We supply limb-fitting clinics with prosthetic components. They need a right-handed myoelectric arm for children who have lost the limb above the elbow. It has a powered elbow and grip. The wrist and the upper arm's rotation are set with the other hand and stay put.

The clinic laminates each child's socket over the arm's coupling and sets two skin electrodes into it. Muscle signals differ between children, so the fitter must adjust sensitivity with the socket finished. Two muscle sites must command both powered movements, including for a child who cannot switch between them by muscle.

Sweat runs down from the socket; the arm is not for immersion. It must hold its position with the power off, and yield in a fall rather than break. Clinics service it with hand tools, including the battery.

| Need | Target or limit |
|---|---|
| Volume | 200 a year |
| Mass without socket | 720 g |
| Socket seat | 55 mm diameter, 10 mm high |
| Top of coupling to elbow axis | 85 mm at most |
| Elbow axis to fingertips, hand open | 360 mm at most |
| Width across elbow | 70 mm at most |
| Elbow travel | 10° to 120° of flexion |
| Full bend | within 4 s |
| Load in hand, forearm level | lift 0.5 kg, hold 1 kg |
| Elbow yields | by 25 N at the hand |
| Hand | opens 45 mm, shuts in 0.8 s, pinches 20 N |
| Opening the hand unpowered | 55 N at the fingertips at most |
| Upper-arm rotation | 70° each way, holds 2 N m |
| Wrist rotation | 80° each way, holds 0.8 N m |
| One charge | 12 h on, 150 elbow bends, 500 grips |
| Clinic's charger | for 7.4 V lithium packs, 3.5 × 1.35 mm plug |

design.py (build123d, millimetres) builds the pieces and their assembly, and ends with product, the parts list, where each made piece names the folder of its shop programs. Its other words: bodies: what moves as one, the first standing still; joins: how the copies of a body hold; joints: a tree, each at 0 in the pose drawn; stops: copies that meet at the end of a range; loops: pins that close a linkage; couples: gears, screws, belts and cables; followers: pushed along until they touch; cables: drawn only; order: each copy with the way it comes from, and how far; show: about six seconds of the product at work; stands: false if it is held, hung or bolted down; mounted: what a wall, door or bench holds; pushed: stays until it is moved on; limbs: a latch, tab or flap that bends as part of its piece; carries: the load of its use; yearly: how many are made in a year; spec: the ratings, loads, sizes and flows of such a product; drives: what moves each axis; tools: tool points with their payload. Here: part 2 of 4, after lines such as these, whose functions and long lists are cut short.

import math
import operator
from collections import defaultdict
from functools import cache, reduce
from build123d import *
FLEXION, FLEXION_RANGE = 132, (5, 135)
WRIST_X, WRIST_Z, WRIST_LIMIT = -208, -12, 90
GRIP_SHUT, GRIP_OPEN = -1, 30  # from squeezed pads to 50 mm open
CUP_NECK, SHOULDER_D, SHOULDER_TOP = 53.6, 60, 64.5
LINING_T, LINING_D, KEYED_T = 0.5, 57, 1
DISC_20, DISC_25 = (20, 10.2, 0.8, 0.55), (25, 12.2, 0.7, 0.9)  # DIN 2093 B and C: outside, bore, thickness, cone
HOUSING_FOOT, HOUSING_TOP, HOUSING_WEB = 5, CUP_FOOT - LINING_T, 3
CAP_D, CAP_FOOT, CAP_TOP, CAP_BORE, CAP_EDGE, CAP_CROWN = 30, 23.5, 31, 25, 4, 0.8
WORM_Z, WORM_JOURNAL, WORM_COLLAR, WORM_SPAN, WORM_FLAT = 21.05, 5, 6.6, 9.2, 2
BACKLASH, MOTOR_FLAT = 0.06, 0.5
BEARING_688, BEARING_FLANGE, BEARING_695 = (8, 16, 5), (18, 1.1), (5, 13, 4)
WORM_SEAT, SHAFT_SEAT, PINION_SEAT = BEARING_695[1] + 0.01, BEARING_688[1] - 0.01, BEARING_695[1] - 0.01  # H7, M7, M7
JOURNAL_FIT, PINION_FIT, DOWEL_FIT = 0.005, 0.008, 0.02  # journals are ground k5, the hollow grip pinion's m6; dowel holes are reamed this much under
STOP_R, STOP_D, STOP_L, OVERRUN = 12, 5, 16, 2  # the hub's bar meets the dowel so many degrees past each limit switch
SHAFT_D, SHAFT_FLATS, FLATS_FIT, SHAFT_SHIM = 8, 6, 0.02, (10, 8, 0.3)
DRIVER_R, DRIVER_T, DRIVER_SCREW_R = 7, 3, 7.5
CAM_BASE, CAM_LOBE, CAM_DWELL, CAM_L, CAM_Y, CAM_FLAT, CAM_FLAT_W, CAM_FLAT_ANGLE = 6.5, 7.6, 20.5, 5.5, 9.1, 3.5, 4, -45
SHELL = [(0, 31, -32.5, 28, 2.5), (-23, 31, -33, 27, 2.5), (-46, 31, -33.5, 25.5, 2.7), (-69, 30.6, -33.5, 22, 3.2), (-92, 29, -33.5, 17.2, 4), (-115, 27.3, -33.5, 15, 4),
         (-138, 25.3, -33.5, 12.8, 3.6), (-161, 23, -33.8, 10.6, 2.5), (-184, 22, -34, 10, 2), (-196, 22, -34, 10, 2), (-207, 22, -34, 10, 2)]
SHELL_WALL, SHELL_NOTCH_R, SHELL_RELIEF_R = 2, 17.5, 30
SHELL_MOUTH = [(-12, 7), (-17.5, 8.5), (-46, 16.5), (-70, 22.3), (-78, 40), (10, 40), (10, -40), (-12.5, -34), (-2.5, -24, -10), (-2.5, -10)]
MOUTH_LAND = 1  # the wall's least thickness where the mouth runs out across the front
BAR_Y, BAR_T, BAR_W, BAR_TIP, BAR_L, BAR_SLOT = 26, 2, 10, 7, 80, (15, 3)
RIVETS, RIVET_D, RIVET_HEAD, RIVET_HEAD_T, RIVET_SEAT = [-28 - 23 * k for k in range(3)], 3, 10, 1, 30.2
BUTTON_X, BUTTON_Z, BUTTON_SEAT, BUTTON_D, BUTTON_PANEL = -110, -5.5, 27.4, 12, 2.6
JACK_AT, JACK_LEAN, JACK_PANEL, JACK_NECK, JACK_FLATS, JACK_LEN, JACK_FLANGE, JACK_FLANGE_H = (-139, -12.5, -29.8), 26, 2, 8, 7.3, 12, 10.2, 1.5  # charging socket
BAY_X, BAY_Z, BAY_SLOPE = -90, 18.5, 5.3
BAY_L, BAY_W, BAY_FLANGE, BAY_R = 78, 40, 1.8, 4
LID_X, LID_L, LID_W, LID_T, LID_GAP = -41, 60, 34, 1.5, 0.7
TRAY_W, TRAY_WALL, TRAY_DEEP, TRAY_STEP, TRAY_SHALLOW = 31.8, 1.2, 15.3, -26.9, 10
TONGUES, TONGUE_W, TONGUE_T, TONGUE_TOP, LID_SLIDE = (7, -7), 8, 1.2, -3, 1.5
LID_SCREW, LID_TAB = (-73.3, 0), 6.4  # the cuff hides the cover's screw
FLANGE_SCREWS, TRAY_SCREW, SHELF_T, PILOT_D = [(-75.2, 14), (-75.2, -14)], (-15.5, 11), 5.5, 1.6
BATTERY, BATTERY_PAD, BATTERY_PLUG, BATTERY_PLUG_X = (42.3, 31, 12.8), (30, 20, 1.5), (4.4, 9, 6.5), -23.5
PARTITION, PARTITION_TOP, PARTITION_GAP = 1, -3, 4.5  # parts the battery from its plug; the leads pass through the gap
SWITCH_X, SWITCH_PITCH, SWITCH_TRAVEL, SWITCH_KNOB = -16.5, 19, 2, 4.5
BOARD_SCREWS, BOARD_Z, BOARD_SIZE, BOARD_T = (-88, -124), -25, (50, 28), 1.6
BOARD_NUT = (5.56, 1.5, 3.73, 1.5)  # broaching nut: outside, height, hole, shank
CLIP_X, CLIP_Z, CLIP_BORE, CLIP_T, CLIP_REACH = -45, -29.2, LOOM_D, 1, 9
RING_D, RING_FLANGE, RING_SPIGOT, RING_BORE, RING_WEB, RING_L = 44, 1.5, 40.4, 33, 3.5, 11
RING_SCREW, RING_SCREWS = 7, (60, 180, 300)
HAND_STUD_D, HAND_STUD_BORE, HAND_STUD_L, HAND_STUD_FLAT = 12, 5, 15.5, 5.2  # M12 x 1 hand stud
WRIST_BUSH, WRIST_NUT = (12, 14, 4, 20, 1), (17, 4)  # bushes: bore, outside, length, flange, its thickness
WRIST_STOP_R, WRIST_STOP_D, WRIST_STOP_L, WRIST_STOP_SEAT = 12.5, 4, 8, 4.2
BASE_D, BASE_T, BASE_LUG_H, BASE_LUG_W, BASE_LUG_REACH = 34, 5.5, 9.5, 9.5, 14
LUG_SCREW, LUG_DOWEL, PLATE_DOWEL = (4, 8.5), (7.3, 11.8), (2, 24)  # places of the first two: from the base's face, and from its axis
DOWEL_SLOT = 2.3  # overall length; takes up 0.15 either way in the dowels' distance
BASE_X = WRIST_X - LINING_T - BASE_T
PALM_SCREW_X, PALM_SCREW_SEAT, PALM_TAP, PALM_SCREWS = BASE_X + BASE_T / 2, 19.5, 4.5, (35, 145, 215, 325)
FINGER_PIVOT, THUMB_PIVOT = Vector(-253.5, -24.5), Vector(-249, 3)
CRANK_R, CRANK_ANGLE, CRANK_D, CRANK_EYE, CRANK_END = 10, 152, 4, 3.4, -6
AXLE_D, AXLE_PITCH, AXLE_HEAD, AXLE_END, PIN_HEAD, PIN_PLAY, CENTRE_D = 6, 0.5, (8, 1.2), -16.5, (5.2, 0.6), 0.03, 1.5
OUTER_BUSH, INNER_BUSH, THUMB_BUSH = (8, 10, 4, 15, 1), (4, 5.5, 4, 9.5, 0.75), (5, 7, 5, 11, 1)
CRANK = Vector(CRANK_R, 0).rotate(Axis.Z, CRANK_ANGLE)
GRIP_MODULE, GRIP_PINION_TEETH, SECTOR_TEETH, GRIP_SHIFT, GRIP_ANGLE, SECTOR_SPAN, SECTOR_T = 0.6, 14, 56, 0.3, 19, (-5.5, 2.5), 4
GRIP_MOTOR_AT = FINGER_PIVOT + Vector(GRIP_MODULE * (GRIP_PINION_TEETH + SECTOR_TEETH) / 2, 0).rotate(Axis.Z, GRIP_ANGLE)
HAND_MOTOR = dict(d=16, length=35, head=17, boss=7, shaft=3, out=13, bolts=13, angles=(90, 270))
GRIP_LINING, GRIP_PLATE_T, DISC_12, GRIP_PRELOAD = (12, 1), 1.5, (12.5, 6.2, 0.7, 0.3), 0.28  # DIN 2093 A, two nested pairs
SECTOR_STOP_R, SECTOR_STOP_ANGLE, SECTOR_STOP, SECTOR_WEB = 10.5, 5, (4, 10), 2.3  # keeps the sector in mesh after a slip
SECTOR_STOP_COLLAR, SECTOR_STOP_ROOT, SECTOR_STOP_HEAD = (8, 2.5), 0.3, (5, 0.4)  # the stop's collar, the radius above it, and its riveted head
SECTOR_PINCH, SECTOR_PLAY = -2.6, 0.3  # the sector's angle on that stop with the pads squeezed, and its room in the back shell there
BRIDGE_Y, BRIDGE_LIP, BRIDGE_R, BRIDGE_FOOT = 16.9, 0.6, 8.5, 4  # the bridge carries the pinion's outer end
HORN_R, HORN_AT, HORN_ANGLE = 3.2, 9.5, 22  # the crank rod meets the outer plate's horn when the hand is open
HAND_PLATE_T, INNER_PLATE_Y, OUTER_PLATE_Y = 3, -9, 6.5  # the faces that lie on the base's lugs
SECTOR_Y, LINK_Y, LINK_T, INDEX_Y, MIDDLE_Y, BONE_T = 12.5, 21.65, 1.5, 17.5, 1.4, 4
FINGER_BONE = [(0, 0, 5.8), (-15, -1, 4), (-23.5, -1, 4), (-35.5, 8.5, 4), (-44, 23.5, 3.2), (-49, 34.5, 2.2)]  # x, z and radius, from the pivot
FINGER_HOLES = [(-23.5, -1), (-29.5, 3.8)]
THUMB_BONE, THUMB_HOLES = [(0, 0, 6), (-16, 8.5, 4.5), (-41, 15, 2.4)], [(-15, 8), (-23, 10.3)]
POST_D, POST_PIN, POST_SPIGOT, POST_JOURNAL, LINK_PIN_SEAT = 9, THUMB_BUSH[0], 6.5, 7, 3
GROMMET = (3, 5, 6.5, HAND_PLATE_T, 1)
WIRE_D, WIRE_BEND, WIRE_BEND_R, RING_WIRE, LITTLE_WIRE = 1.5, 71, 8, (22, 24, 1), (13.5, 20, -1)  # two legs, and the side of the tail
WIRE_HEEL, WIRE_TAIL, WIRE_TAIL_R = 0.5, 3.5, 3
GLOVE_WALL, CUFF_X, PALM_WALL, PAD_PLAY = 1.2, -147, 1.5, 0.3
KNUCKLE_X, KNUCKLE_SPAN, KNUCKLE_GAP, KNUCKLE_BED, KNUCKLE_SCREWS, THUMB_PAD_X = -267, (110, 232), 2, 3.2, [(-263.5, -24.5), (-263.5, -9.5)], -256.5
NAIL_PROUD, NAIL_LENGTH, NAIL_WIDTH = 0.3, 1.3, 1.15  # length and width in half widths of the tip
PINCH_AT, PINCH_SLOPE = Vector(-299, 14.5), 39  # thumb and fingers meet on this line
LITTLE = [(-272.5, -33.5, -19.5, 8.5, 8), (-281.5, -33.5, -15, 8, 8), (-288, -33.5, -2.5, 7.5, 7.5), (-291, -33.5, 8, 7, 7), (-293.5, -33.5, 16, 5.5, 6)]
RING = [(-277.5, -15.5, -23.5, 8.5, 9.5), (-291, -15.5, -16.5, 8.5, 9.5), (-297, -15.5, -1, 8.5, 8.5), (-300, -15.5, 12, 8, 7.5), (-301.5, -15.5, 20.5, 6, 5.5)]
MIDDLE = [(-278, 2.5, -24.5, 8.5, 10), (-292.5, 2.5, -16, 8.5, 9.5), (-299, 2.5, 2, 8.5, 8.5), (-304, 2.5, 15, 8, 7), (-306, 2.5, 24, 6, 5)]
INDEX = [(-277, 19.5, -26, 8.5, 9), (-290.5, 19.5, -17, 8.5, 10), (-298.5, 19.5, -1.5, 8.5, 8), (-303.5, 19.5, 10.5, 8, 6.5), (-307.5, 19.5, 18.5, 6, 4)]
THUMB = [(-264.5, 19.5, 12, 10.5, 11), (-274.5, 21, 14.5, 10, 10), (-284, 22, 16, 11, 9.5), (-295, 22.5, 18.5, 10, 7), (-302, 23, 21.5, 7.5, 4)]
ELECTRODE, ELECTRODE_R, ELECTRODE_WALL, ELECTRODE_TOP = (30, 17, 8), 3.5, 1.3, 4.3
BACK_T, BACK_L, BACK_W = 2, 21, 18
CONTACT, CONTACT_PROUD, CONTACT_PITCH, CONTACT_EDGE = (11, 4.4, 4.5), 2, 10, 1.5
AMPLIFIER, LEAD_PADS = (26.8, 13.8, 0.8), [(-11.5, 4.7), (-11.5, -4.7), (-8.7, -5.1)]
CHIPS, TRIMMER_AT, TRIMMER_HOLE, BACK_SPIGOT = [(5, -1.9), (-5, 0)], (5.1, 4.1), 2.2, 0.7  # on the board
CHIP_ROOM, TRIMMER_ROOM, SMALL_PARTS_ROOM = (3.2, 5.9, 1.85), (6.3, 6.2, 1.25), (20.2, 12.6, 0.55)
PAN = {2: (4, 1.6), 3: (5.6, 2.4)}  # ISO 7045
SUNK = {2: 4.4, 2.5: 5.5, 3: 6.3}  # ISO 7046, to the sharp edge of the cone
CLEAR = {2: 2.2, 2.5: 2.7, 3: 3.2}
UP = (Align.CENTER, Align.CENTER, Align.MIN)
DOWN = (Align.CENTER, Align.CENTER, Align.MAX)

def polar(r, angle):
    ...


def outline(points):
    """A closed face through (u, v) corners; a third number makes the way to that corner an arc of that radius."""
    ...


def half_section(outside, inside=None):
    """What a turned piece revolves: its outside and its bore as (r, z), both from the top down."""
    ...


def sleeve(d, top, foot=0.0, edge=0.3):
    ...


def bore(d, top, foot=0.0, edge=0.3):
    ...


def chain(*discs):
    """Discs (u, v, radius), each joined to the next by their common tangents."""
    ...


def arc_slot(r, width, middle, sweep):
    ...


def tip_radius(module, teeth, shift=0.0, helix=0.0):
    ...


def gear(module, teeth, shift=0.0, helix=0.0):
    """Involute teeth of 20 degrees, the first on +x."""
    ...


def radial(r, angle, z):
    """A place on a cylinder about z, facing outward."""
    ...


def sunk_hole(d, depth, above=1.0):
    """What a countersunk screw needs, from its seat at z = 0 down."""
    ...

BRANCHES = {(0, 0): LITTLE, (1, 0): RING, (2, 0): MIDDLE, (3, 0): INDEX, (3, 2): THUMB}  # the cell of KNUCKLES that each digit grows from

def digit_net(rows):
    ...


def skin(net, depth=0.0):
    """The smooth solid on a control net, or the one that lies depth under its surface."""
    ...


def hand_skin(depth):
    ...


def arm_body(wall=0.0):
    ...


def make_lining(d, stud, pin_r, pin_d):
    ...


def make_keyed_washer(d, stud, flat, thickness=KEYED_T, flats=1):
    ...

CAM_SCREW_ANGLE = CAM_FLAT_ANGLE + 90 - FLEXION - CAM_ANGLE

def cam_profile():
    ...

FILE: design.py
def make_limit_cam():
    with BuildPart() as cam:
        extrude(cam_profile(), CAM_L)
        revolve(half_section(bore(SHAFT_D + 0.02, CAM_L)), Axis.Z, mode=Mode.SUBTRACT)
        with Locations(radial(0, CAM_SCREW_ANGLE, CAM_L / 2)):
            Cylinder(1.5, CAM_LOBE + 1, rotation=(0, 0, 90), align=UP, mode=Mode.SUBTRACT)
    return cam.part


CAP_H, CAP_SEAT = CAP_TOP - CAP_FOOT, BAR_Y + BAR_T - CAP_FOOT
CAP_OUTSIDE = [(SUNK[3] / 2 + 1, CAP_H), (CAP_D / 2 - CAP_EDGE + 0.8, CAP_H - CAP_CROWN, 40), (CAP_D / 2, CAP_H - CAP_CROWN - CAP_EDGE + 0.1, CAP_EDGE), (CAP_D / 2, 0.3), (CAP_D / 2 - 0.3, 0)]
CAP_INSIDE = [(SUNK[3] / 2, CAP_H), (CLEAR[3] / 2, CAP_H - (SUNK[3] - CLEAR[3]) / 2), (CLEAR[3] / 2, CAP_SEAT), (CAP_BORE / 2, CAP_SEAT), (CAP_BORE / 2, 0.3), (CAP_BORE / 2 + 0.3, 0)]


def make_pivot_cap():
    with BuildPart() as cap:
        revolve(half_section(CAP_OUTSIDE, CAP_INSIDE), Axis.Z)
        Box(CAP_D, BAR_W + 0.4, CAP_SEAT, align=(Align.MAX, Align.CENTER, Align.MIN), mode=Mode.SUBTRACT)  # the side bar leaves here
    return cap.part


def make_side_bar():
    with BuildPart() as bar:
        with BuildSketch():
            add(chain((DRIVER_SCREW_R - 0.5, 0, BAR_W / 2), (RIVETS[0], 0, BAR_W / 2), (RIVETS[-1], 0, BAR_TIP / 2)))
            Circle(CLEAR[3] / 2, mode=Mode.SUBTRACT)
            with Locations(*[(x, 0) for x in RIVETS]):
                Circle(RIVET_D / 2 + 0.05, mode=Mode.SUBTRACT)
            with Locations(*[((a + b) / 2, 0) for a, b in zip(RIVETS, RIVETS[1:])]):
                SlotOverall(*BAR_SLOT, mode=Mode.SUBTRACT)
        extrude(amount=BAR_T)
        with Locations((0, 0, BAR_T)), PolarLocations(DRIVER_SCREW_R, 2):
            add(sunk_hole(2.5, BAR_T), mode=Mode.SUBTRACT)
    return bar.part


# ================================================================ Forearm
BAY = Pos(BAY_X, 0, BAY_Z) * Rot(0, -BAY_SLOPE, 0)
WRIST = Location(Plane((WRIST_X, 0, WRIST_Z), x_dir=(0, 0, 1), z_dir=(1, 0, 0)))  # z runs up the forearm
JACK = Pos(JACK_AT) * Rot(180 - JACK_LEAN, 0, 0)
TRAY_L, TRAY_OUT, TRAY_FOOT = LID_L + 2 * TRAY_WALL, LID_W + 2, -TRAY_SHALLOW - TRAY_WALL
shell_back = lambda x: next(a[2] + (b[2] - a[2]) * (x - a[0]) / (b[0] - a[0]) for a, b in zip(SHELL, SHELL[1:]) if x >= b[0])


def make_forearm_shell():
    outside, room, bar_face = arm_body(), arm_body(SHELL_WALL), BAR_Y + BAR_T
    near, far = (Vector(x, 0, z) for x, z in SHELL_MOUTH[2:4])
    rim = Plane(near, x_dir=near - far, z_dir=(near - far).cross(Vector(0, 1, 0)))
    lip = section(room, rim.offset(-MOUTH_LAND))
    with BuildPart() as shell:
        add(outside)
        with BuildSketch(Plane(BAY).offset(-BAY_FLANGE)):
            with Locations((-BAY_L / 2, 0)):
                RectangleRounded(BAY_L, BAY_W, BAY_R)
        extrude(amount=-14)  # seat of the battery frame
        with Locations(Plane((BUTTON_X, -BUTTON_SEAT, BUTTON_Z), z_dir=(0, -1, 0))):
            Cylinder(7.6, 2, align=DOWN)
        add(room, mode=Mode.SUBTRACT)
        with Locations(BAY * Pos(0, 0, -BAY_FLANGE)):
            Box(BAY_L + 0.2, 2 * BAY_W, 5, align=(Align.MAX, Align.CENTER, Align.MIN), mode=Mode.SUBTRACT)
            with Locations((LID_X, 0, 0)):
                Box(TRAY_L + 0.3, TRAY_OUT + 0.3, TRAY_DEEP + TRAY_WALL - 1, align=DOWN, mode=Mode.SUBTRACT)
            with Locations((-BAY_L - 0.2, 0, 0)):
                Box(BAY_L - LID_L, LID_TAB + 3.4, LID_TAB + 1, align=(Align.MIN, Align.CENTER, Align.MAX), mode=Mode.SUBTRACT)
            with Locations(*FLANGE_SCREWS):
                Cylinder(2.4, 7, align=DOWN)
                Cylinder(PILOT_D / 2, 8, align=DOWN, mode=Mode.SUBTRACT)
        with Locations(BAY * Pos(*TRAY_SCREW, TRAY_FOOT)):
            edge = LID_X + TRAY_L / 2 + 0.3 - TRAY_SCREW[0]
            with Locations((edge, 0, -SHELF_T)):
                Box(edge + 3, 6, SHELF_T, align=(Align.MAX, Align.CENTER, Align.MIN))  # a shelf for the frame's near screw
                Box(2.5, 6, SHELF_T - TRAY_FOOT - BAY_FLANGE - 0.5, align=(Align.MIN, Align.CENTER, Align.MIN))
            Cylinder(PILOT_D / 2, SHELF_T, align=DOWN, mode=Mode.SUBTRACT)
        for way in (1, -1):
            flank = Plane((0, way * bar_face, 0), x_dir=(1, 0, 0), z_dir=(0, way, 0))
            with Locations(flank):
                with Locations((-BAR_L / 2 - 9, 0)):
                    Box(BAR_L - 16, BAR_W, 1.6, align=UP)  # bed of the side bar
                    Box(BAR_L - 14, BAR_W + 0.4, BAR_T + 0.5, align=DOWN, mode=Mode.SUBTRACT)
                with Locations(*[(x, 0, RIVET_SEAT - bar_face) for x in RIVETS]):
                    Cylinder(RIVET_HEAD / 2 + 0.1, 3, align=UP, mode=Mode.SUBTRACT)
                    Cylinder(RIVET_D / 2 + 0.05, 8, mode=Mode.SUBTRACT)
        with Locations(Plane((BUTTON_X, -BUTTON_SEAT, BUTTON_Z), z_dir=(0, -1, 0))):
            with Locations((0, 0, -BUTTON_PANEL)):
                Cylinder(8.3, 1.2, align=UP)
                Cylinder(8.6, 4, align=DOWN, mode=Mode.SUBTRACT)
            Cylinder(7.7, 3, align=UP, mode=Mode.SUBTRACT)
            Cylinder(BUTTON_D / 2 + 0.1, 10, mode=Mode.SUBTRACT)
        with Locations(JACK):
            Cylinder(JACK_FLANGE / 2 + 1.6, JACK_PANEL, align=DOWN)
            Cylinder(JACK_FLANGE / 2 + 0.2, 3, align=UP, mode=Mode.SUBTRACT)
        with BuildSketch(JACK):
            Circle(JACK_NECK / 2 + 0.1)
            Rectangle(JACK_FLANGE, JACK_FLATS + 0.2, mode=Mode.INTERSECT)
        extrude(amount=-JACK_PANEL, mode=Mode.SUBTRACT)
        for x in BOARD_SCREWS:
            with Locations((x, 0, BOARD_Z)):
                Cylinder(3, BOARD_Z - shell_back(x) - 1, rotation=(0, 0, 90), align=DOWN)
            with Locations(Plane((x, 0, shell_back(x)), x_dir=(1, 1, 0), z_dir=(0, 0, -1))):
                add(sunk_hole(2, 10), mode=Mode.SUBTRACT)
        with Locations((CLIP_X, 0, CLIP_Z)):
            Cylinder(4, 3, rotation=(0, 0, 90), align=DOWN)
            Cylinder(CLEAR[3] / 2, 10, rotation=(0, 0, 90), mode=Mode.SUBTRACT)
        with Locations(WRIST):
            Cylinder(RING_D, RING_FLANGE, align=UP, mode=Mode.SUBTRACT)
            Cylinder(RING_SPIGOT / 2 + 0.1, RING_L + 0.3, align=UP, mode=Mode.SUBTRACT)
            with Locations(*[radial(RING_D / 2, a, RING_SCREW) for a in RING_SCREWS]):
                add(sunk_hole(2.5, 3), mode=Mode.SUBTRACT)
        extrude(Plane.XZ * outline(SHELL_MOUTH), 40, both=True, mode=Mode.SUBTRACT)
        extrude(lip, 2 * MOUTH_LAND, both=True, mode=Mode.SUBTRACT)  # squares off the rim's inner edge
        Cylinder(SHELL_NOTCH_R, 80, rotation=(90, 0, 0), mode=Mode.SUBTRACT)
        with Locations(Rot(0, 89 - FLEXION_RANGE[1] - OVERRUN, 0) * Pos(0, 0, HOUSING_FOOT)):
            Cylinder(SHELL_RELIEF_R, SHOULDER_TOP - HOUSING_FOOT, align=UP, mode=Mode.SUBTRACT)  # room for the housing, bent a degree past the stop
    return shell.part


def make_battery_frame():
    well = BATTERY[0] + 0.5
    with BuildPart() as frame:
        with BuildSketch():
            with Locations((-BAY_L / 2, 0)):
                RectangleRounded(BAY_L, BAY_W, BAY_R)
        extrude(amount=-BAY_FLANGE)
        fillet(frame.edges().group_by(Axis.Z)[-1], 0.9)
        with Locations((LID_X, 0, 0)):
            Box(TRAY_L, TRAY_OUT, TRAY_SHALLOW + TRAY_WALL, align=DOWN)
        with Locations((TRAY_STEP - well / 2, 0, 0)):
            Box(well + 2 * TRAY_WALL, TRAY_W + 2 * TRAY_WALL, TRAY_DEEP + TRAY_WALL, align=DOWN)
            chamfer(frame.edges().group_by(Axis.Z)[0], 1)
            Box(well, TRAY_W, TRAY_DEEP, align=DOWN, mode=Mode.SUBTRACT)
        with Locations((LID_X, 0, 0)):
            Box(LID_L - 2, TRAY_W, TRAY_SHALLOW, align=DOWN, mode=Mode.SUBTRACT)
            Box(LID_L, LID_W, LID_T, align=DOWN, mode=Mode.SUBTRACT)
        with Locations((TRAY_STEP, TRAY_W / 2, PARTITION_TOP)):
            Box(PARTITION, TRAY_W - PARTITION_GAP, TRAY_SHALLOW + PARTITION_TOP, align=(Align.MIN, Align.MAX, Align.MAX))
        with Locations(*[(LID_X + LID_L / 2, y, TONGUE_TOP) for y in TONGUES]):
            Box(6, TONGUE_W + 0.6, TONGUE_T + 0.4, align=DOWN, mode=Mode.SUBTRACT)  # windows for the cover's tongues
        with Locations((LID_X - LID_L / 2, 0, 0)):
            Box(BAY_L, LID_TAB + 0.4, LID_T, align=(Align.MAX, Align.CENTER, Align.MAX), mode=Mode.SUBTRACT)
        with Locations((LID_X - LID_L / 2, 0, -LID_T)):
            Box(BAY_L + LID_X - LID_L / 2, LID_TAB + 3, LID_TAB + 1, align=(Align.MAX, Align.CENTER, Align.MAX))  # lug for its screw
        with Locations(LID_SCREW):
            Cylinder(PILOT_D / 2, TRAY_SHALLOW, align=DOWN, mode=Mode.SUBTRACT)
        with Locations((SWITCH_X, 0, -TRAY_SHALLOW)):
            Box(6.4, 12, 4, mode=Mode.SUBTRACT)  # the supply and charging leads pass here
        with Locations((*TRAY_SCREW, -TRAY_SHALLOW)):
            Cylinder(CLEAR[2] / 2, TRAY_WALL, align=DOWN, mode=Mode.SUBTRACT)
        with Locations(*FLANGE_SCREWS):
            add(sunk_hole(2, BAY_FLANGE), mode=Mode.SUBTRACT)  # the cuff hides these
    return frame.part


def make_battery_cover():
    """Opened only for service: two tongues hook under the frame, and a screw holds the far end."""
    near = LID_X + LID_L / 2
    wall, foot = near - 1.15, TONGUE_TOP - TONGUE_T
    tongue = outline([(wall - TONGUE_T, -LID_T), (wall - TONGUE_T, foot), (near + 0.2, foot), (near + 0.2, TONGUE_TOP - 0.3), (near - 0.3, TONGUE_TOP), (wall, TONGUE_TOP), (wall, -LID_T)])
    with BuildPart() as cover:
        with BuildSketch():
            with Locations((near - LID_GAP, 0)):
                Rectangle(LID_L - LID_GAP - LID_SLIDE - 0.1, LID_W - 0.4, align=(Align.MAX, Align.CENTER))
            add(chain((*LID_SCREW, LID_TAB / 2), (LID_X, 0, LID_TAB / 2)))
        extrude(amount=-LID_T)
        chamfer(cover.edges().group_by(Axis.Z)[-1], 0.3)
        for y in TONGUES:
            extrude(Plane.XZ.offset(y) * tongue, TONGUE_W / 2, both=True)
        with Locations(LID_SCREW):
            add(sunk_hole(2, LID_T), mode=Mode.SUBTRACT)
        with Locations((SWITCH_X, 0, 0)):
            Box(SWITCH_KNOB + 0.4, SWITCH_KNOB + SWITCH_TRAVEL + 0.4, 2 * LID_T, mode=Mode.SUBTRACT)
            with GridLocations(0, SWITCH_PITCH, 1, 2):
                add(sunk_hole(2, LID_T), mode=Mode.SUBTRACT)
    return cover.part


def make_controller():
    with BuildPart() as board:
        with BuildSketch():
            RectangleRounded(*BOARD_SIZE, 2)
            with GridLocations(BOARD_SCREWS[0] - BOARD_SCREWS[1], 0, 2, 1):
                Circle(BOARD_NUT[2] / 2, mode=Mode.SUBTRACT)
        extrude(amount=BOARD_T)
    return board.part


# ================================================================ Wrist
RING_OUTSIDE = [*sleeve(RING_SPIGOT, RING_L, edge=0.5)[:2], (RING_SPIGOT / 2, RING_FLANGE), (RING_D / 2, RING_FLANGE), (RING_D / 2, 0.6), (RING_D / 2 - 0.6, 0)]
RING_INSIDE = [*bore(RING_BORE, RING_L)[:2], (RING_BORE / 2, RING_WEB), *bore(WRIST_BUSH[1], RING_WEB)]
WRIST_SLOT = (WRIST_STOP_R, WRIST_STOP_D + 0.1, 180, 2 * WRIST_LIMIT)


def make_wrist_ring():
    with BuildPart() as ring:
        revolve(half_section(RING_OUTSIDE, RING_INSIDE), Axis.Z)
        extrude(arc_slot(*WRIST_SLOT), RING_WEB, dir=(0, 0, 1), mode=Mode.SUBTRACT)
        with Locations(*[radial(RING_SPIGOT / 2, a, RING_SCREW) for a in RING_SCREWS]):
            Cylinder(1.25, 9, mode=Mode.SUBTRACT)
    return ring.part


def make_wrist_lining():
    return make_lining(BASE_D, HAND_STUD_D, WRIST_STOP_R, WRIST_STOP_D)


def make_wrist_washer():
    return make_keyed_washer(DISC_25[0], HAND_STUD_D, HAND_STUD_FLAT)


# ================================================================ Hand
BASE_FOOT, BASE_FLAT_FROM = -BASE_T - BASE_LUG_H, RING_WEB + LINING_T - 0.4
BASE_OUTSIDE = [*sleeve(HAND_STUD_D, HAND_STUD_L, edge=0.7)[:2], (HAND_STUD_D / 2, 0), *sleeve(BASE_D, 0, BASE_FOOT)[:2], (BASE_D / 2, BASE_FOOT)]
BASE_INSIDE = [*bore(HAND_STUD_BORE, HAND_STUD_L, edge=0.5)[:2], (HAND_STUD_BORE / 2, BASE_FOOT)]
LUG_SCREWS, LUG_DOWELS = ([Vector(BASE_X - u, WRIST_Z + way * v) for way in (1, -1)] for u, v in (LUG_SCREW, LUG_DOWEL))


def base_lugs():
    with BuildSketch() as lugs:
        with Locations((0, -(INNER_PLATE_Y + OUTER_PLATE_Y) / 2)):
            with GridLocations(2 * BASE_LUG_REACH - BASE_LUG_W, 0, 2, 1):
                Rectangle(BASE_LUG_W, OUTER_PLATE_Y - INNER_PLATE_Y)
    return lugs.sketch


def make_hand_base():
    with BuildPart() as base:
        revolve(half_section([*BASE_OUTSIDE[:-1], (BASE_D / 2, -BASE_T)], [*BASE_INSIDE[:-1], (HAND_STUD_BORE / 2, -BASE_T)]), Axis.Z)
        extrude(Plane.XY.offset(BASE_FOOT) * base_lugs(), BASE_LUG_H)
        with Locations((HAND_STUD_FLAT, 0, BASE_FLAT_FROM)):
            Box(HAND_STUD_D, HAND_STUD_D, HAND_STUD_L, align=(Align.MIN, Align.CENTER, Align.MIN), mode=Mode.SUBTRACT)
        with Locations((-WRIST_STOP_R, 0, 0)):
            Cylinder((WRIST_STOP_D - DOWEL_FIT) / 2, WRIST_STOP_SEAT, align=DOWN, mode=Mode.SUBTRACT)
        for (u, v), d in ((LUG_SCREW, 3), (LUG_DOWEL, PLATE_DOWEL[0] - DOWEL_FIT)):
            with Locations(*[(way * v, 0, -BASE_T - u) for way in (1, -1)]):
                Cylinder(d / 2, BASE_D, rotation=(90, 0, 0), mode=Mode.SUBTRACT)
        with Locations(*[radial(BASE_D / 2, a - 90, -BASE_T / 2) for a in PALM_SCREWS]):
            Cylinder(1, PALM_TAP, align=DOWN, mode=Mode.SUBTRACT)
    return base.part


about = lambda point: tuple(point - FINGER_PIVOT)[:2]  # the hand's plates have their origin on the finger pivot
GRIP_BOLTS = [GRIP_MOTOR_AT + polar(HAND_MOTOR["bolts"] / 2, a) for a in HAND_MOTOR["angles"]]
WIRE_HOLE = Vector(BASE_X - 6, WRIST_Z)
SECTOR_STOP_AT = FINGER_PIVOT + polar(SECTOR_STOP_R, GRIP_ANGLE + SECTOR_STOP_ANGLE)
# Two dowels hold both plates and the bridge: one locates them in a reamed hole, the other clocks them in a slot that points at it
CLOCKING_DOWEL, LOCATING_DOWEL = LUG_DOWELS
DOWEL_HOLE = PLATE_DOWEL[0] + DOWEL_FIT
OUTER_PLATE_BORES = [(FINGER_PIVOT, OUTER_BUSH[1]), (GRIP_MOTOR_AT, HAND_MOTOR["boss"] + 0.05), (THUMB_PIVOT, POST_PIN + 0.02), (SECTOR_STOP_AT, SECTOR_STOP[0]), (LOCATING_DOWEL, DOWEL_HOLE)]
INNER_PLATE_BORES = [(FINGER_PIVOT, INNER_BUSH[1]), (LOCATING_DOWEL, DOWEL_HOLE)]


def dowel_slot(origin=FINGER_PIVOT):
    with BuildSketch() as slot:
        with Locations(CLOCKING_DOWEL - origin):
            SlotOverall(DOWEL_SLOT, DOWEL_HOLE, rotation=90)
    return slot.sketch


def hand_plate_blank(thumb):
    foot = about(Vector(BASE_X, WRIST_Z))
    motor = (*about(GRIP_MOTOR_AT), HAND_MOTOR["d"] / 2 + 2.4)
    with BuildSketch() as blank:
        with Locations(foot):
            RectangleRounded(BASE_LUG_H, 2 * BASE_LUG_REACH, 2, align=(Align.MAX, Align.CENTER))
        add(chain((0, 0, (OUTER_BUSH if thumb else INNER_BUSH)[1] / 2 + 2.3), motor, (foot[0] - BASE_LUG_H, foot[1] - 1, 9.4)))
        if thumb:
            add(chain((*about(GRIP_MOTOR_AT - Vector(4, 0)), 9), (*about(THUMB_PIVOT), 6)))
            add(chain((0, 0, 6), (*tuple(polar(HORN_AT, CRANK_ANGLE + GRIP_OPEN + HORN_ANGLE))[:2], HORN_R)))
            add(arc_slot(CRANK_R, CRANK_D + 0.5, CRANK_ANGLE + GRIP_OPEN / 2 - 1.3, GRIP_OPEN), mode=Mode.SUBTRACT)
    return blank.sketch


def make_outer_plate():
    """On the thumb's side: carries the motor, the finger axle and the thumb post. Its top face lies toward the motor."""
    with BuildPart() as plate:
        extrude(hand_plate_blank(True), HAND_PLATE_T)
        for at, d in (*OUTER_PLATE_BORES, *((at, CLEAR[3]) for at in LUG_SCREWS)):
            with Locations(about(at)):
                Cylinder(d / 2, HAND_PLATE_T, align=UP, mode=Mode.SUBTRACT)
        extrude(dowel_slot(), HAND_PLATE_T, mode=Mode.SUBTRACT)
        with Locations(*[Pos(about(at)) * Rot(180, 0, 0) for at in GRIP_BOLTS]):
            add(sunk_hole(2, HAND_PLATE_T), mode=Mode.SUBTRACT)
        with Locations((*about(SECTOR_STOP_AT), HAND_PLATE_T)):
            Cone(0, SECTOR_STOP_HEAD[0] / 2, SECTOR_STOP_HEAD[0] / 2, align=DOWN, mode=Mode.SUBTRACT)
    return plate.part


def make_inner_plate():
    with BuildPart() as plate:
        extrude(hand_plate_blank(False), HAND_PLATE_T)
        for at, d in (*INNER_PLATE_BORES, (GRIP_MOTOR_AT, HAND_MOTOR["d"] + 0.2), (WIRE_HOLE, GROMMET[1])):
            with Locations(about(at)):
                Cylinder(d / 2, HAND_PLATE_T, align=UP, mode=Mode.SUBTRACT)
        extrude(dowel_slot(), HAND_PLATE_T, mode=Mode.SUBTRACT)
        with Locations(*[(*about(at), HAND_PLATE_T) for at in LUG_SCREWS]):
            add(sunk_hole(3, HAND_PLATE_T), mode=Mode.SUBTRACT)
    return plate.part


PINION_SHOULDER = BRIDGE_Y - SECTOR_Y
PINION_TOP = PINION_SHOULDER + BEARING_695[2]
GRIP_PINION_OUTSIDE = [*sleeve(BEARING_695[0] + PINION_FIT, PINION_TOP)[:2], ((BEARING_695[0] + PINION_FIT) / 2, PINION_SHOULDER), (WORM_COLLAR / 2, PINION_SHOULDER), (WORM_COLLAR / 2, SECTOR_T),
                       (tip_radius(GRIP_MODULE, GRIP_PINION_TEETH, GRIP_SHIFT), SECTOR_T), (tip_radius(GRIP_MODULE, GRIP_PINION_TEETH, GRIP_SHIFT), 0)]


def d_bore():
    """Slides on the flatted shaft of the hand's motor."""
    with BuildSketch() as hole:
        Circle(HAND_MOTOR["shaft"] / 2 + 0.015)
        with Locations((HAND_MOTOR["shaft"] / 2 - MOTOR_FLAT + 0.015, 0)):
            Rectangle(3, 3, align=(Align.MIN, Align.CENTER), mode=Mode.SUBTRACT)
    return hole.sketch


def make_grip_pinion():
    with BuildPart() as pinion:
        extrude(gear(GRIP_MODULE, GRIP_PINION_TEETH, GRIP_SHIFT), SECTOR_T, dir=(0, 0, 1))
        revolve(half_section(GRIP_PINION_OUTSIDE[:5]), Axis.Z)
        extrude(d_bore(), PINION_TOP, mode=Mode.SUBTRACT)
    return pinion.part


BRIDGE_H, BRIDGE_ARM = BRIDGE_Y + BEARING_695[2] + BRIDGE_LIP - OUTER_PLATE_Y - HAND_PLATE_T, BEARING_695[2] + BRIDGE_LIP
BRIDGE_SCREWS = [tuple(at - GRIP_MOTOR_AT)[:2] for at in LUG_SCREWS]


def bridge_foot():
    with BuildSketch() as foot:
        with Locations(Vector(BASE_X - 0.5, WRIST_Z) - GRIP_MOTOR_AT):
            RectangleRounded(BASE_LUG_H - 0.5, 2 * BASE_LUG_REACH, 2.2, align=(Align.MAX, Align.CENTER))
    return foot.sketch


def bridge_arm():
    return chain((0, 0, BRIDGE_R), (BRIDGE_SCREWS[0][0] - 1.5, WRIST_Z - GRIP_MOTOR_AT.Y, 3.6))


def make_pinion_bridge():
    """The origin is on the pinion's axis, in the outer face; the foot stands on the outer plate."""
    arm, foot = bridge_arm(), bridge_foot()
    with BuildPart() as bridge:
        extrude(arm, BRIDGE_ARM, dir=(0, 0, 1))
        extrude(arm & foot, BRIDGE_H, dir=(0, 0, 1))
        extrude(Plane.XY.offset(BRIDGE_H) * foot, BRIDGE_FOOT, dir=(0, 0, -1))
        revolve(half_section([(PINION_SEAT / 2 + 0.3, BRIDGE_ARM), (PINION_SEAT / 2, BRIDGE_ARM - 0.3), (PINION_SEAT / 2, BRIDGE_LIP), (BEARING_695[1] / 2 - 1.5, BRIDGE_LIP), (BEARING_695[1] / 2 - 1.5, 0)]), Axis.Z, mode=Mode.SUBTRACT)
        with Locations(*BRIDGE_SCREWS):
            Cylinder(CLEAR[3] / 2, BRIDGE_H, align=UP, mode=Mode.SUBTRACT)
        with Locations(LOCATING_DOWEL - GRIP_MOTOR_AT):
            Cylinder(DOWEL_HOLE / 2, BRIDGE_H, align=UP, mode=Mode.SUBTRACT)
        extrude(dowel_slot(GRIP_MOTOR_AT), BRIDGE_H, mode=Mode.SUBTRACT)
    return bridge.part


SECTOR_TIP = tip_radius(GRIP_MODULE, SECTOR_TEETH, -GRIP_SHIFT)
SECTOR_SLOT, SECTOR_HEEL = SECTOR_STOP[0] + 0.6, GRIP_ANGLE + SECTOR_STOP_ANGLE - GRIP_OPEN  # the slot's width, and the angle of its far end


def sector_blank():
    """The +x axis points at the pinion when the hand is shut."""
    a, b = (teeth * 360 / SECTOR_TEETH for teeth in SECTOR_SPAN)
    root, corner = SECTOR_TIP - 3 * GRIP_MODULE, lambda r, angle: tuple(polar(r, angle))[:2]
    with BuildSketch() as blank:
        add(outline([corner(5.8, a - 65), corner(root, a), corner(SECTOR_TIP, a), (*corner(SECTOR_TIP, b), -SECTOR_TIP), corner(root, b), corner(5.8, b + 65)]))
        Circle(GRIP_LINING[0] / 2)
        for web, mode in ((SECTOR_WEB, Mode.ADD), (0, Mode.SUBTRACT)):
            add(arc_slot(SECTOR_STOP_R, SECTOR_SLOT + 2 * web, SECTOR_STOP_ANGLE - (GRIP_OPEN + GRIP_SHUT) / 2, GRIP_OPEN - GRIP_SHUT), mode=mode)
    return blank.sketch


def make_sector():
    with BuildPart() as sector:
        extrude(sector_blank(), SECTOR_T, dir=(0, 0, 1))
        extrude(gear(GRIP_MODULE, SECTOR_TEETH, -GRIP_SHIFT), SECTOR_T, dir=(0, 0, 1), mode=Mode.INTERSECT)
        Cylinder(AXLE_D / 2, SECTOR_T, align=UP, mode=Mode.SUBTRACT)
    return sector.part


def sector_stop_outside():
    """Pin, collar and spigot down to the head. The collar stands on z = 0."""
    (d, length), (collar, high), root = SECTOR_STOP, SECTOR_STOP_COLLAR, SECTOR_STOP_ROOT
    return [*sleeve(d, length - HAND_PLATE_T)[:2], (d / 2, high + root), (d / 2 + root, high, -root), *sleeve(collar, high), ((d - PIN_PLAY) / 2, 0)]


def make_sector_stop():
    """Takes the motor's torque when the empty hand shuts. Its collar bears on the outer plate, and its end is riveted into a countersink."""
    outside, head, proud = sector_stop_outside(), SECTOR_STOP_HEAD[0] / 2, SECTOR_STOP_HEAD[1]
    spigot = outside[-1][0]
    with BuildPart() as stop:
        revolve(half_section([*outside, (spigot, head - spigot - HAND_PLATE_T), (head, -HAND_PLATE_T), (head - proud, -HAND_PLATE_T - proud)]), Axis.Z)
    return stop.part


def make_grip_lining():
    with BuildPart() as lining:
        with BuildSketch():
            Circle(GRIP_LINING[0] / 2)
            Circle(AXLE_D / 2 + 0.1, mode=Mode.SUBTRACT)
        extrude(amount=GRIP_LINING[1])
    return lining.part


def make_pressure_plate():
    """Presses the inner lining on the sector, as the index finger does the outer. The crank rod keys both."""
    with BuildPart() as plate:
        with BuildSketch():
            add(chain((0, 0, GRIP_LINING[0] / 2), (CRANK.X, CRANK.Y, CRANK_EYE)))
            Circle(AXLE_D / 2, mode=Mode.SUBTRACT)
            with Locations(CRANK):
                Circle(CRANK_D / 2, mode=Mode.SUBTRACT)
        extrude(amount=GRIP_PLATE_T)
    return plate.part


PRESSURE_PLATE_Y = SECTOR_Y - GRIP_LINING[1] - GRIP_PLATE_T
SLEEVE_L = PRESSURE_PLATE_Y - MIDDLE_Y - BONE_T

SLEEVE_OUTSIDE, SLEEVE_INSIDE = sleeve(OUTER_BUSH[0] - PIN_PLAY, SLEEVE_L, edge=0.1), bore(AXLE_D, SLEEVE_L, edge=0.1)


def make_axle_sleeve():
    """Runs in the outer plate's bush, and spaces the middle finger from the clutch."""
    with BuildPart() as spacer:
        revolve(half_section(SLEEVE_OUTSIDE, SLEEVE_INSIDE), Axis.Z)
    return spacer.part


def make_bone(discs, holes, crank, pivot_d, pin_d):
    with BuildPart() as bone:
        with BuildSketch():
            add(chain((crank.X, crank.Y, CRANK_EYE), *discs))
            Circle(pivot_d / 2, mode=Mode.SUBTRACT)
            with Locations(crank):
                Circle(pin_d / 2, mode=Mode.SUBTRACT)
            with Locations(*holes):
                Circle(1.75, mode=Mode.SUBTRACT)  # the pad keys through these
        extrude(amount=BONE_T)
    return bone.part


@cache
def make_finger():
    return make_bone(FINGER_BONE, FINGER_HOLES, CRANK, AXLE_D, CRANK_D)


@cache
def make_thumb():
    return make_bone(THUMB_BONE, THUMB_HOLES, -CRANK, THUMB_BUSH[1], LINK_PIN_SEAT)


LINK = (THUMB_PIVOT - CRANK) - (FINGER_PIVOT + CRANK)


def make_thumb_link():
    with BuildPart() as link:
        with BuildSketch():
            add(chain((0, 0, CRANK_EYE), (6, 0, 2), (LINK.length - 6, 0, 2), (LINK.length, 0, CRANK_EYE)))
            with Locations((0, 0), (LINK.length, 0)):
                Circle(CRANK_D / 2 + 0.05, mode=Mode.SUBTRACT)
        extrude(amount=LINK_T)
    return link.part


def headed_pin(head, d):
    """The head stands on z = 0."""
    return [*sleeve(*head, edge=0.2)[:2], (head[0] / 2, 0), ((d - PIN_PLAY) / 2, 0)]


BONE_FACE = INDEX_Y + BONE_T
HEAD_Y, AXLE_STEP = 2 * LINK_Y + LINK_T - BONE_FACE, INNER_PLATE_Y + INNER_BUSH[4] + 0.15 - BONE_FACE
AXLE_SHANK = MIDDLE_Y - 2 - BONE_FACE
AXLE_OUTSIDE = [*headed_pin(AXLE_HEAD, AXLE_D), ((AXLE_D - PIN_PLAY) / 2, AXLE_SHANK), (AXLE_D / 2, AXLE_SHANK), *sleeve(AXLE_D, 0, AXLE_STEP)[2:],
                ((INNER_BUSH[0] - PIN_PLAY) / 2, AXLE_STEP), *sleeve(INNER_BUSH[0] - PIN_PLAY, 0, AXLE_END - BONE_FACE)[2:]]
CRANK_ROD_OUTSIDE = [*headed_pin(PIN_HEAD, CRANK_D), *sleeve(CRANK_D - PIN_PLAY, 0, CRANK_END - HEAD_Y)[2:]]
LINK_PIN_OUTSIDE = [*headed_pin(PIN_HEAD, CRANK_D), ((CRANK_D - PIN_PLAY) / 2, BONE_FACE - HEAD_Y), ((LINK_PIN_SEAT + DOWEL_FIT) / 2, BONE_FACE - HEAD_Y), *sleeve(LINK_PIN_SEAT + DOWEL_FIT, 0, INDEX_Y - HEAD_Y)[2:]]


def centred(profile):
    """The bore of a pin that is turned on a centre in its tip."""
    return [(0, profile[0][1]), (0, profile[-1][1] + CENTRE_D / 2), (CENTRE_D / 2, profile[-1][1])]


def make_finger_axle():
    """Its nut draws both fingers, the clutch and the sleeve against its head."""
    with BuildPart() as axle:
        revolve(half_section(AXLE_OUTSIDE, centred(AXLE_OUTSIDE)), Axis.Z)
    return axle.part


def make_crank_rod():
    """Ties the pressure plate and the fingers together, and works the link. The knuckles are clamped on it."""
    with BuildPart() as rod:
        revolve(half_section(CRANK_ROD_OUTSIDE, centred(CRANK_ROD_OUTSIDE)), Axis.Z)
    return rod.part


def make_link_pin():
    with BuildPart() as pin:
        revolve(half_section(LINK_PIN_OUTSIDE), Axis.Z)
    return pin.part


POST_L, POST_RUN = INDEX_Y - THUMB_BUSH[4] - 0.1 - OUTER_PLATE_Y - HAND_PLATE_T, POST_PIN - PIN_PLAY
CLIP_AT = POST_L + THUMB_BUSH[2] + 0.2
POST_OUTSIDE = [*sleeve(POST_RUN, POST_L + POST_JOURNAL)[:2], (POST_RUN / 2, CLIP_AT + 0.75), (2, CLIP_AT + 0.75), (2, CLIP_AT), (POST_RUN / 2, CLIP_AT), (POST_RUN / 2, POST_L),
                *sleeve(POST_D, POST_L), (POST_PIN / 2, 0), *sleeve(POST_PIN, 0, -POST_SPIGOT, 0.5)[2:]]


def make_thumb_post():
    with BuildPart() as post:
        revolve(half_section(POST_OUTSIDE), Axis.Z)
    return post.part


def make_wire(legs):
    """The springy core of a passive finger. Its tail, bent across the hand, keys it between the knuckles' halves."""
    with BuildPart() as wire:
        with BuildLine() as path:
            heel = WIRE_HEEL + WIRE_TAIL_R
            FilletPolyline((heel, 0, legs[2] * (WIRE_TAIL_R + WIRE_TAIL)), (heel, 0, 0), (-legs[0], 0, 0), radius=WIRE_TAIL_R)
            bend = JernArc((-legs[0], 0), (-1, 0), WIRE_BEND_R, -WIRE_BEND)
            tip = Line(bend @ 1, bend @ 1 + (bend % 1) * legs[1])
        with BuildSketch(Plane(tip @ 1, x_dir=(0, 0, 1), z_dir=tip % 1)):
            Circle(WIRE_D / 2)
        sweep(path=path.line)
    return wire.part


@cache
def make_ring_wire():
    return make_wire(RING_WIRE)


@cache
def make_little_wire():
    return make_wire(LITTLE_WIRE)


def side(point, y, angle=0.0):
    """A place across the hand or elbow: x and y lie in the arm's x and z, and z runs from y toward -y."""
    return Location(Plane((point.X, y, point.Y), x_dir=(1, 0, 0), z_dir=(0, -1, 0))) * Rot(0, 0, angle)


INDEX_AT, MIDDLE_AT, THUMB_AT = side(FINGER_PIVOT, INDEX_Y + BONE_T), side(FINGER_PIVOT, MIDDLE_Y + BONE_T), side(THUMB_PIVOT, INDEX_Y + BONE_T)
RING_AT, LITTLE_AT = (side(FINGER_PIVOT + CRANK, rows[0][1]) for rows in (RING, LITTLE))


def pad_body(rows, at):
    """A digit's soft filling, in the frame of its core: the room in the glove's digit, cut off at its root."""
    with BuildPart() as pad:
        add(at.inverse() * skin(digit_net(rows), GLOVE_WALL + PAD_PLAY))
        with Locations(at.inverse() * Pos(THUMB_PAD_X if rows is THUMB else KNUCKLE_X - 0.4, 0, 0)):
            Box(60, 120, 120, align=(Align.MIN, Align.CENTER, Align.CENTER), mode=Mode.SUBTRACT)
    return pad.part


PADS = {"index": (INDEX, INDEX_AT, make_finger), "middle": (MIDDLE, MIDDLE_AT, make_finger), "ring": (RING, RING_AT, make_ring_wire),
        "little": (LITTLE, LITTLE_AT, make_little_wire), "thumb": (THUMB, THUMB_AT, make_thumb)}


def make_pad(digit):
    rows, at, core = PADS[digit]
    body, insert = pad_body(rows, at), core()
    with BuildPart() as pad:
        add(body)
        add(insert, mode=Mode.SUBTRACT)
    return pad.part


def make_index_pad():
    return make_pad("index")


def make_middle_pad():
    return make_pad("middle")


def make_ring_pad():
    return make_pad("ring")


def make_little_pad():
    return make_pad("little")


def make_thumb_pad():
    return make_pad("thumb")


PINCH = Pos(PINCH_AT.X, 0, PINCH_AT.Y) * Rot(0, PINCH_SLOPE, 0)  # the glove's frame: x runs back along the pinch, z toward the thumb
PALM_AT = Pos(WRIST_X, 0, WRIST_Z)


def knuckle_wedge(start, end):
    """What lies between two angles about the finger pivot, across the whole hand."""
    corners = [FINGER_PIVOT, *(FINGER_PIVOT + polar(120, start + (end - start) * k / 3) for k in range(4))]
    return Plane.XZ * outline([tuple(p)[:2] for p in corners])


def make_knuckle(way):
    """The half of the knuckles on the palm's side (way 1) or the back's (-1), in the arm's frame. They part on the crank rod."""
    crank, wires = FINGER_PIVOT + CRANK, [RING_AT * make_ring_wire(), LITTLE_AT * make_little_wire()]
    parting, clutch_from = Plane.XY.offset(crank.Y), INNER_PLATE_Y - INNER_BUSH[2]
    with BuildPart() as hollow:
        add(hand_skin(GLOVE_WALL + PALM_WALL))
        with Locations((crank.X, MIDDLE_Y - 0.4, crank.Y)):
            Box(30, 60, 2 * KNUCKLE_BED, align=(Align.CENTER, Align.MAX, Align.CENTER), mode=Mode.SUBTRACT)  # bed of the rod and the wires
        with Locations((crank.X, SECTOR_Y + SECTOR_T / 2, crank.Y)):
            Box(2 * CRANK_EYE + 4, 3, 40, mode=Mode.SUBTRACT)  # a rib that stands on the rod
        with Locations(parting), Locations(*KNUCKLE_SCREWS):
            Cylinder(3.2, 40, mode=Mode.SUBTRACT)
    with BuildPart() as half:
        extrude(knuckle_wedge(*KNUCKLE_SPAN), 60, both=True)
        with Locations((KNUCKLE_X, 0, crank.Y)):
            Box(30, 120, 16, align=(Align.MIN, Align.CENTER, Align.MIN if way > 0 else Align.MAX), mode=Mode.INTERSECT)
        add(hand_skin(GLOVE_WALL), mode=Mode.INTERSECT)
        add(hollow.part, mode=Mode.SUBTRACT)
        with Locations(side(FINGER_PIVOT, INDEX_Y - 1)):
            Cylinder(DISC_12[0] / 2 + 0.5, INDEX_Y - 1 - clutch_from, align=UP, mode=Mode.SUBTRACT)
        if way < 0:
            with Locations(side(FINGER_PIVOT, INDEX_Y - 1)):
                Box(DISC_12[0] + 2.5, CRANK_R, INDEX_Y - 1 - clutch_from, align=(Align.CENTER, Align.MIN, Align.MIN), mode=Mode.SUBTRACT)  # passes the clutch
            with BuildSketch(side(FINGER_PIVOT, clutch_from)):
                add(chain((0, 0, 4.5), (CRANK.X + 2, CRANK.Y - 2.8, 1.8)))
            extrude(amount=clutch_from - AXLE_END)  # a fork on the axle's end keeps the knuckles from turning on the rod
            extrude(side(FINGER_PIVOT, clutch_from) * chain(*[(0, v, INNER_BUSH[0] / 2 + 0.05) for v in (0, CRANK_R)]), clutch_from - AXLE_END + 0.4, dir=(0, -1, 0), mode=Mode.SUBTRACT)
        with Locations(side(crank, INDEX_Y)):
            Cylinder((CRANK_D - PIN_PLAY) / 2, INDEX_Y - CRANK_END, align=UP, mode=Mode.SUBTRACT)
            Cylinder(CRANK_EYE + 0.3, HEAD_Y - INDEX_Y + 0.2, align=DOWN, mode=Mode.SUBTRACT)
        add(wires, mode=Mode.SUBTRACT)
        with Locations(parting), Locations(*KNUCKLE_SCREWS):
            if way > 0:
                Cylinder(PILOT_D / 2, 6, align=UP, mode=Mode.SUBTRACT)
            else:
                add(Pos(0, 0, -KNUCKLE_BED) * Rot(180, 0, 0) * sunk_hole(2, KNUCKLE_BED, 14), mode=Mode.SUBTRACT)
    return half.part


def make_palm_knuckle():
    return make_knuckle(1)


def make_back_knuckle():
    return make_knuckle(-1)


def make_hand_shell(way):
    """Half of the inner hand, on the palm's side (way 1) or the back's (-1). The origin is the middle of the wrist."""
    home = PALM_AT.inverse()
    outside, room = home * hand_skin(GLOVE_WALL), home * hand_skin(GLOVE_WALL + PALM_WALL)
    neck = Location(Plane((0, 0, 0), x_dir=(0, 0, 1), z_dir=(1, 0, 0)))
    keep = [(-0.3, 0), (-0.3, 40 * way), (-60, 40 * way), (-60, 0)]
    with BuildPart() as hollow:
        add(room)
        with Locations(neck):
            Cylinder(RING_D, 2 * (WRIST_X - BASE_X), mode=Mode.SUBTRACT)  # leaves a collar round the base
    with BuildPart() as shell:
        extrude(Plane.XZ * outline(keep), 60, both=True)
        extrude(home * knuckle_wedge(KNUCKLE_SPAN[0] + GRIP_SHUT - KNUCKLE_GAP, KNUCKLE_SPAN[1] + GRIP_OPEN + KNUCKLE_GAP), 60, both=True, mode=Mode.SUBTRACT)
        with Locations(home * Pos(THUMB_PIVOT.X + 1.5, OUTER_PLATE_Y + HAND_PLATE_T - POST_SPIGOT - 1, WRIST_Z)):
            Box(40, 40, 40, align=(Align.MAX, Align.MIN, Align.MIN), mode=Mode.SUBTRACT)  # the thumb swings here
        with Locations(home * INDEX_AT * Pos(0, 0, BONE_T / 2)):
            Cylinder(FINGER_BONE[0][2] + 1.8, BONE_T + 1, mode=Mode.SUBTRACT)  # and the index finger here
        with Locations(home * side(FINGER_PIVOT + polar(SECTOR_STOP_R, SECTOR_HEEL + SECTOR_PINCH), SECTOR_Y + SECTOR_T / 2)):
            Cylinder(SECTOR_SLOT / 2 + SECTOR_WEB + SECTOR_PLAY, SECTOR_T + 2 * SECTOR_PLAY, mode=Mode.SUBTRACT)  # and the sector's heel here
        add(outside, mode=Mode.INTERSECT)
        add(hollow.part, mode=Mode.SUBTRACT)
        with Locations(neck):
            Cylinder(BASE_D / 2 + 0.03, 2 * (WRIST_X - BASE_X) + 0.2, mode=Mode.SUBTRACT)
            with Locations(*[radial(PALM_SCREW_SEAT, a - 90, PALM_SCREW_X - WRIST_X) for a in PALM_SCREWS]):
                add(sunk_hole(2, 4, 6), mode=Mode.SUBTRACT)
    return shell.part


def make_palm_shell():
    return make_hand_shell(1)


def make_back_shell():
    return make_hand_shell(-1)


def nail(rows):
    """A low relief on the back of a digit's tip."""
    joint, tip, half = Vector(rows[-2][:3]), Vector(rows[-1][:3]), rows[-1][3]
    way = (tip - joint).normalized()
    back = Vector(way.Z, 0, -way.X) * (1 if rows is THUMB else -1)
    with BuildPart() as relief:
        with BuildSketch(Plane(tip - way * (0.75 * half), x_dir=way, z_dir=back)):
            RectangleRounded(NAIL_LENGTH * half, NAIL_WIDTH * half, 0.45 * half)
        extrude(amount=12)
        add(skin(digit_net(rows), -NAIL_PROUD), mode=Mode.INTERSECT)
    return relief.part


@cache
def glove_outside():
    """In the arm's frame."""
    nails = [nail(rows) for rows in BRANCHES.values()]
    with BuildPart() as glove:
        add([hand_skin(0), *nails])
        with Locations((CUFF_X, 0, 0)):
            Box(100, 100, 100, align=(Align.MIN, Align.CENTER, Align.CENTER), mode=Mode.SUBTRACT)
    return glove.part


def make_glove():
    outside, room = PINCH.inverse() * glove_outside(), PINCH.inverse() * hand_skin(GLOVE_WALL)
    with BuildPart() as glove:
        add(outside)
        add(room, mode=Mode.SUBTRACT)
    return glove.part


# ================================================================ Electrodes
CONTACT_SEAT, AMPLIFIER_TOP = ELECTRODE[2] + CONTACT_PROUD - CONTACT[2], ELECTRODE[2] - ELECTRODE_TOP
CONTACTS = [(k * CONTACT_PITCH, 0) for k in (-1, 0, 1)]
CONTACT_TAP, LEAD_EXIT_Z = 3.1, 1.8


def make_electrode_case():
    length, width, high = ELECTRODE
    with BuildPart() as case:
        with BuildSketch():
            RectangleRounded(length, width, ELECTRODE_R)
        extrude(amount=high)
        fillet(case.edges().group_by(Axis.Z)[-1], 1.2)
        with BuildSketch():
            RectangleRounded(length - 2 * ELECTRODE_WALL, width - 2 * ELECTRODE_WALL, ELECTRODE_R - ELECTRODE_WALL)
        extrude(amount=AMPLIFIER_TOP, mode=Mode.SUBTRACT)
        with BuildSketch(Plane.XY.offset(CONTACT_SEAT)):
            with Locations(*CONTACTS):
                SlotOverall(CONTACT[0] + 0.2, CONTACT[1] + 0.2, rotation=90)
        extrude(amount=high, mode=Mode.SUBTRACT)
        with Locations(*CONTACTS):
            Cylinder(CLEAR[2] / 2, high, align=UP, mode=Mode.SUBTRACT)
        with Locations(*[(x, -y, AMPLIFIER_TOP) for x, y in LEAD_PADS]):
            Cylinder(0.9, 1.1, align=UP, mode=Mode.SUBTRACT)  # room for the lead's soldered ends
        with BuildSketch(Plane.YZ.offset(-length / 2)):
            with Locations((0, LEAD_EXIT_Z)):
                SlotOverall(4, 1.6)
        extrude(amount=2, mode=Mode.SUBTRACT)  # the lead's way out
    return case.part


def make_electrode_back():
    """Its ledges seat the electrode in the socket's window."""
    length, width, _ = ELECTRODE
    with BuildPart() as back:
        with BuildSketch():
            RectangleRounded(length - 2, width - 2, ELECTRODE_R - 1)
            RectangleRounded(BACK_L, BACK_W, 0.6)
        extrude(amount=BACK_T)
        with BuildSketch(Plane.XY.offset(BACK_T)):
            RectangleRounded(length - 2 * ELECTRODE_WALL - 0.3, width - 2 * ELECTRODE_WALL - 0.3, ELECTRODE_R - ELECTRODE_WALL)
        extrude(amount=BACK_SPIGOT)
        with Locations((TRIMMER_AT[0], -TRIMMER_AT[1])):
            Cylinder(TRIMMER_HOLE / 2, BACK_T + BACK_SPIGOT, align=UP, mode=Mode.SUBTRACT)  # the fitter sets the gain here, from outside the socket
    return back.part


def make_potting():
    """Seals the board and grips the lead. The trimmer is masked while it is poured."""
    length, width, _ = ELECTRODE
    under = AMPLIFIER_TOP - AMPLIFIER[2]
    with BuildPart() as potting:
        with BuildSketch(Plane.XY.offset(BACK_SPIGOT)):
            RectangleRounded(length - 2 * ELECTRODE_WALL, width - 2 * ELECTRODE_WALL, ELECTRODE_R - ELECTRODE_WALL)
        extrude(amount=under - BACK_SPIGOT)
        with Locations(Pos(0, 0, under) * Rot(180, 0, 0)):
            for places, room in ((CHIPS, CHIP_ROOM), ([TRIMMER_AT], TRIMMER_ROOM), ([(0, 0)], SMALL_PARTS_ROOM)):
                with Locations(*places):
                    Box(*room, align=UP, mode=Mode.SUBTRACT)  # it also runs in between the parts
            with Locations(TRIMMER_AT):
                Cylinder(TRIMMER_HOLE / 2, under, align=UP, mode=Mode.SUBTRACT)
            with Locations(*CONTACTS):
                Cylinder(PAN[2][0] / 2, PAN[2][1], align=UP, mode=Mode.SUBTRACT)
    return potting.part


def make_contact_bar():
    with BuildPart() as bar:
        with BuildSketch():
            SlotOverall(*CONTACT[:2])
        extrude(amount=CONTACT[2])
        fillet(bar.edges().group_by(Axis.Z)[-1], CONTACT_EDGE)
        Cylinder(1, CONTACT_TAP, align=UP, mode=Mode.SUBTRACT)
    return bar.part


def make_amplifier():
    with BuildPart() as board:
        with BuildSketch():
            RectangleRounded(*AMPLIFIER[:2], 2)
            with Locations(*CONTACTS):
                Circle(CLEAR[2] / 2, mode=Mode.SUBTRACT)
        extrude(amount=AMPLIFIER[2])
    return board.part


# ================================================================ Bought parts
def make_screw(d, length, sunk=True):
    """Cross-recessed: ISO 7046 countersunk, or ISO 7045 pan head. The origin is on the face of the work."""
    shank = [(d / 2, 0.3 - length), (d / 2 - 0.3, -length)]
    top = 0 if sunk else PAN[d][1]
    head = [(SUNK[d] / 2 - 0.3, 0), (SUNK[d] / 2 - 0.3, -0.3), (d / 2, (d - SUNK[d]) / 2)] if sunk else [(0.55 * d, top), (PAN[d][0] / 2, 0.45 * top, d), (PAN[d][0] / 2, 0), (d / 2, 0)]
    with BuildPart() as screw:
        revolve(half_section(head + shank), Axis.Z)
        for turn in (0, 90):
            extrude(Rot(0, 0, turn) * Plane.XZ.location * outline([(-0.52 * d, top), (-0.15 * d, top - 0.5 * d), (0.15 * d, top - 0.5 * d), (0.52 * d, top)]), 0.1 * d, both=True, mode=Mode.SUBTRACT)
    return screw.part


def make_socket_screw(d, length, head=None):
    """ISO 4026 set screw, or with head (diameter, height) ISO 7380."""
    top = head[1] if head else 0
    crown = [(head[0] * 0.3, top), (head[0] / 2, 0.4, head[0] / 2), (head[0] / 2, 0), (d / 2, 0)] if head else [(d / 2, 0)]
    with BuildPart() as screw:
        revolve(half_section([*crown, (d / 2, 0.3 - length), (d / 2 - 0.3, -length)]), Axis.Z)
        with BuildSketch(Plane.XY.offset(top)):
            RegularPolygon(d / 4, 6, major_radius=False)
        extrude(amount=-0.4 * d, mode=Mode.SUBTRACT)
    return screw.part


def make_nut(d, flats, high, collar=0.0):
    with BuildPart() as nut:
        with BuildSketch():
            RegularPolygon(flats / 2, 6, major_radius=False)
        extrude(amount=high)
        revolve(half_section(sleeve(flats * 1.17, high, edge=flats * 0.085)), Axis.Z, mode=Mode.INTERSECT)
        if collar:
            with Locations((0, 0, high)):
                Cylinder(flats / 2 - 0.5, collar, align=UP)
            fillet(nut.edges().group_by(Axis.Z)[-1], 1.2)
            with Locations((0, 0, high + collar)):
                Cylinder(d / 2 + 1, 0.6, align=DOWN, mode=Mode.SUBTRACT)
        Cylinder(d / 2, high + collar, align=UP, mode=Mode.SUBTRACT)
    return nut.part


def make_ring(outside, inside, high, edge=0.2):
    with BuildPart() as ring:
        revolve(half_section(sleeve(outside, high, edge=edge), bore(inside, high, edge=edge)), Axis.Z)
    return ring.part


def make_bush(inside, outside, length, flange, thickness):
    """The flange stands on z = 0."""
    with BuildPart() as bush:
        revolve(half_section([(flange / 2, thickness), (flange / 2, 0), (outside / 2 + 0.02, 0), *sleeve(outside + 0.04, 0, thickness - length)[2:]], bore(inside + 0.03, thickness, thickness - length, 0.1)), Axis.Z)
    return bush.part


def make_bearing_rings(inside, outside, width, flange=None):
    with BuildPart() as outer:
        rim = [(flange[0] / 2, width), (flange[0] / 2, width - flange[1]), (outside / 2, width - flange[1])] if flange else sleeve(outside, width, edge=0.2)[:2]
        revolve(half_section([*rim, *sleeve(outside, width, edge=0.2)[2:]], bore(inside + 2.8, width, edge=0.2)), Axis.Z)
    return make_ring(inside + 2.6, inside, width), outer.part


def make_shim(outside, inside, thickness):
    with BuildPart() as shim:
        Cylinder(outside / 2, thickness, align=UP)
        Cylinder(inside / 2 + 0.025, thickness, align=UP, mode=Mode.SUBTRACT)
    return shim.part


def make_thrust_rings(inside, outside, width):
    """The shaft washer with the caged balls, and the housing washer."""
    with BuildPart() as housing:
        revolve(half_section(sleeve(outside, width, 0.7 * width, 0.1), bore(inside + 0.2, width, 0.7 * width, 0.1)), Axis.Z)
    return make_ring(outside - 0.2, inside, 0.7 * width, 0.1), housing.part
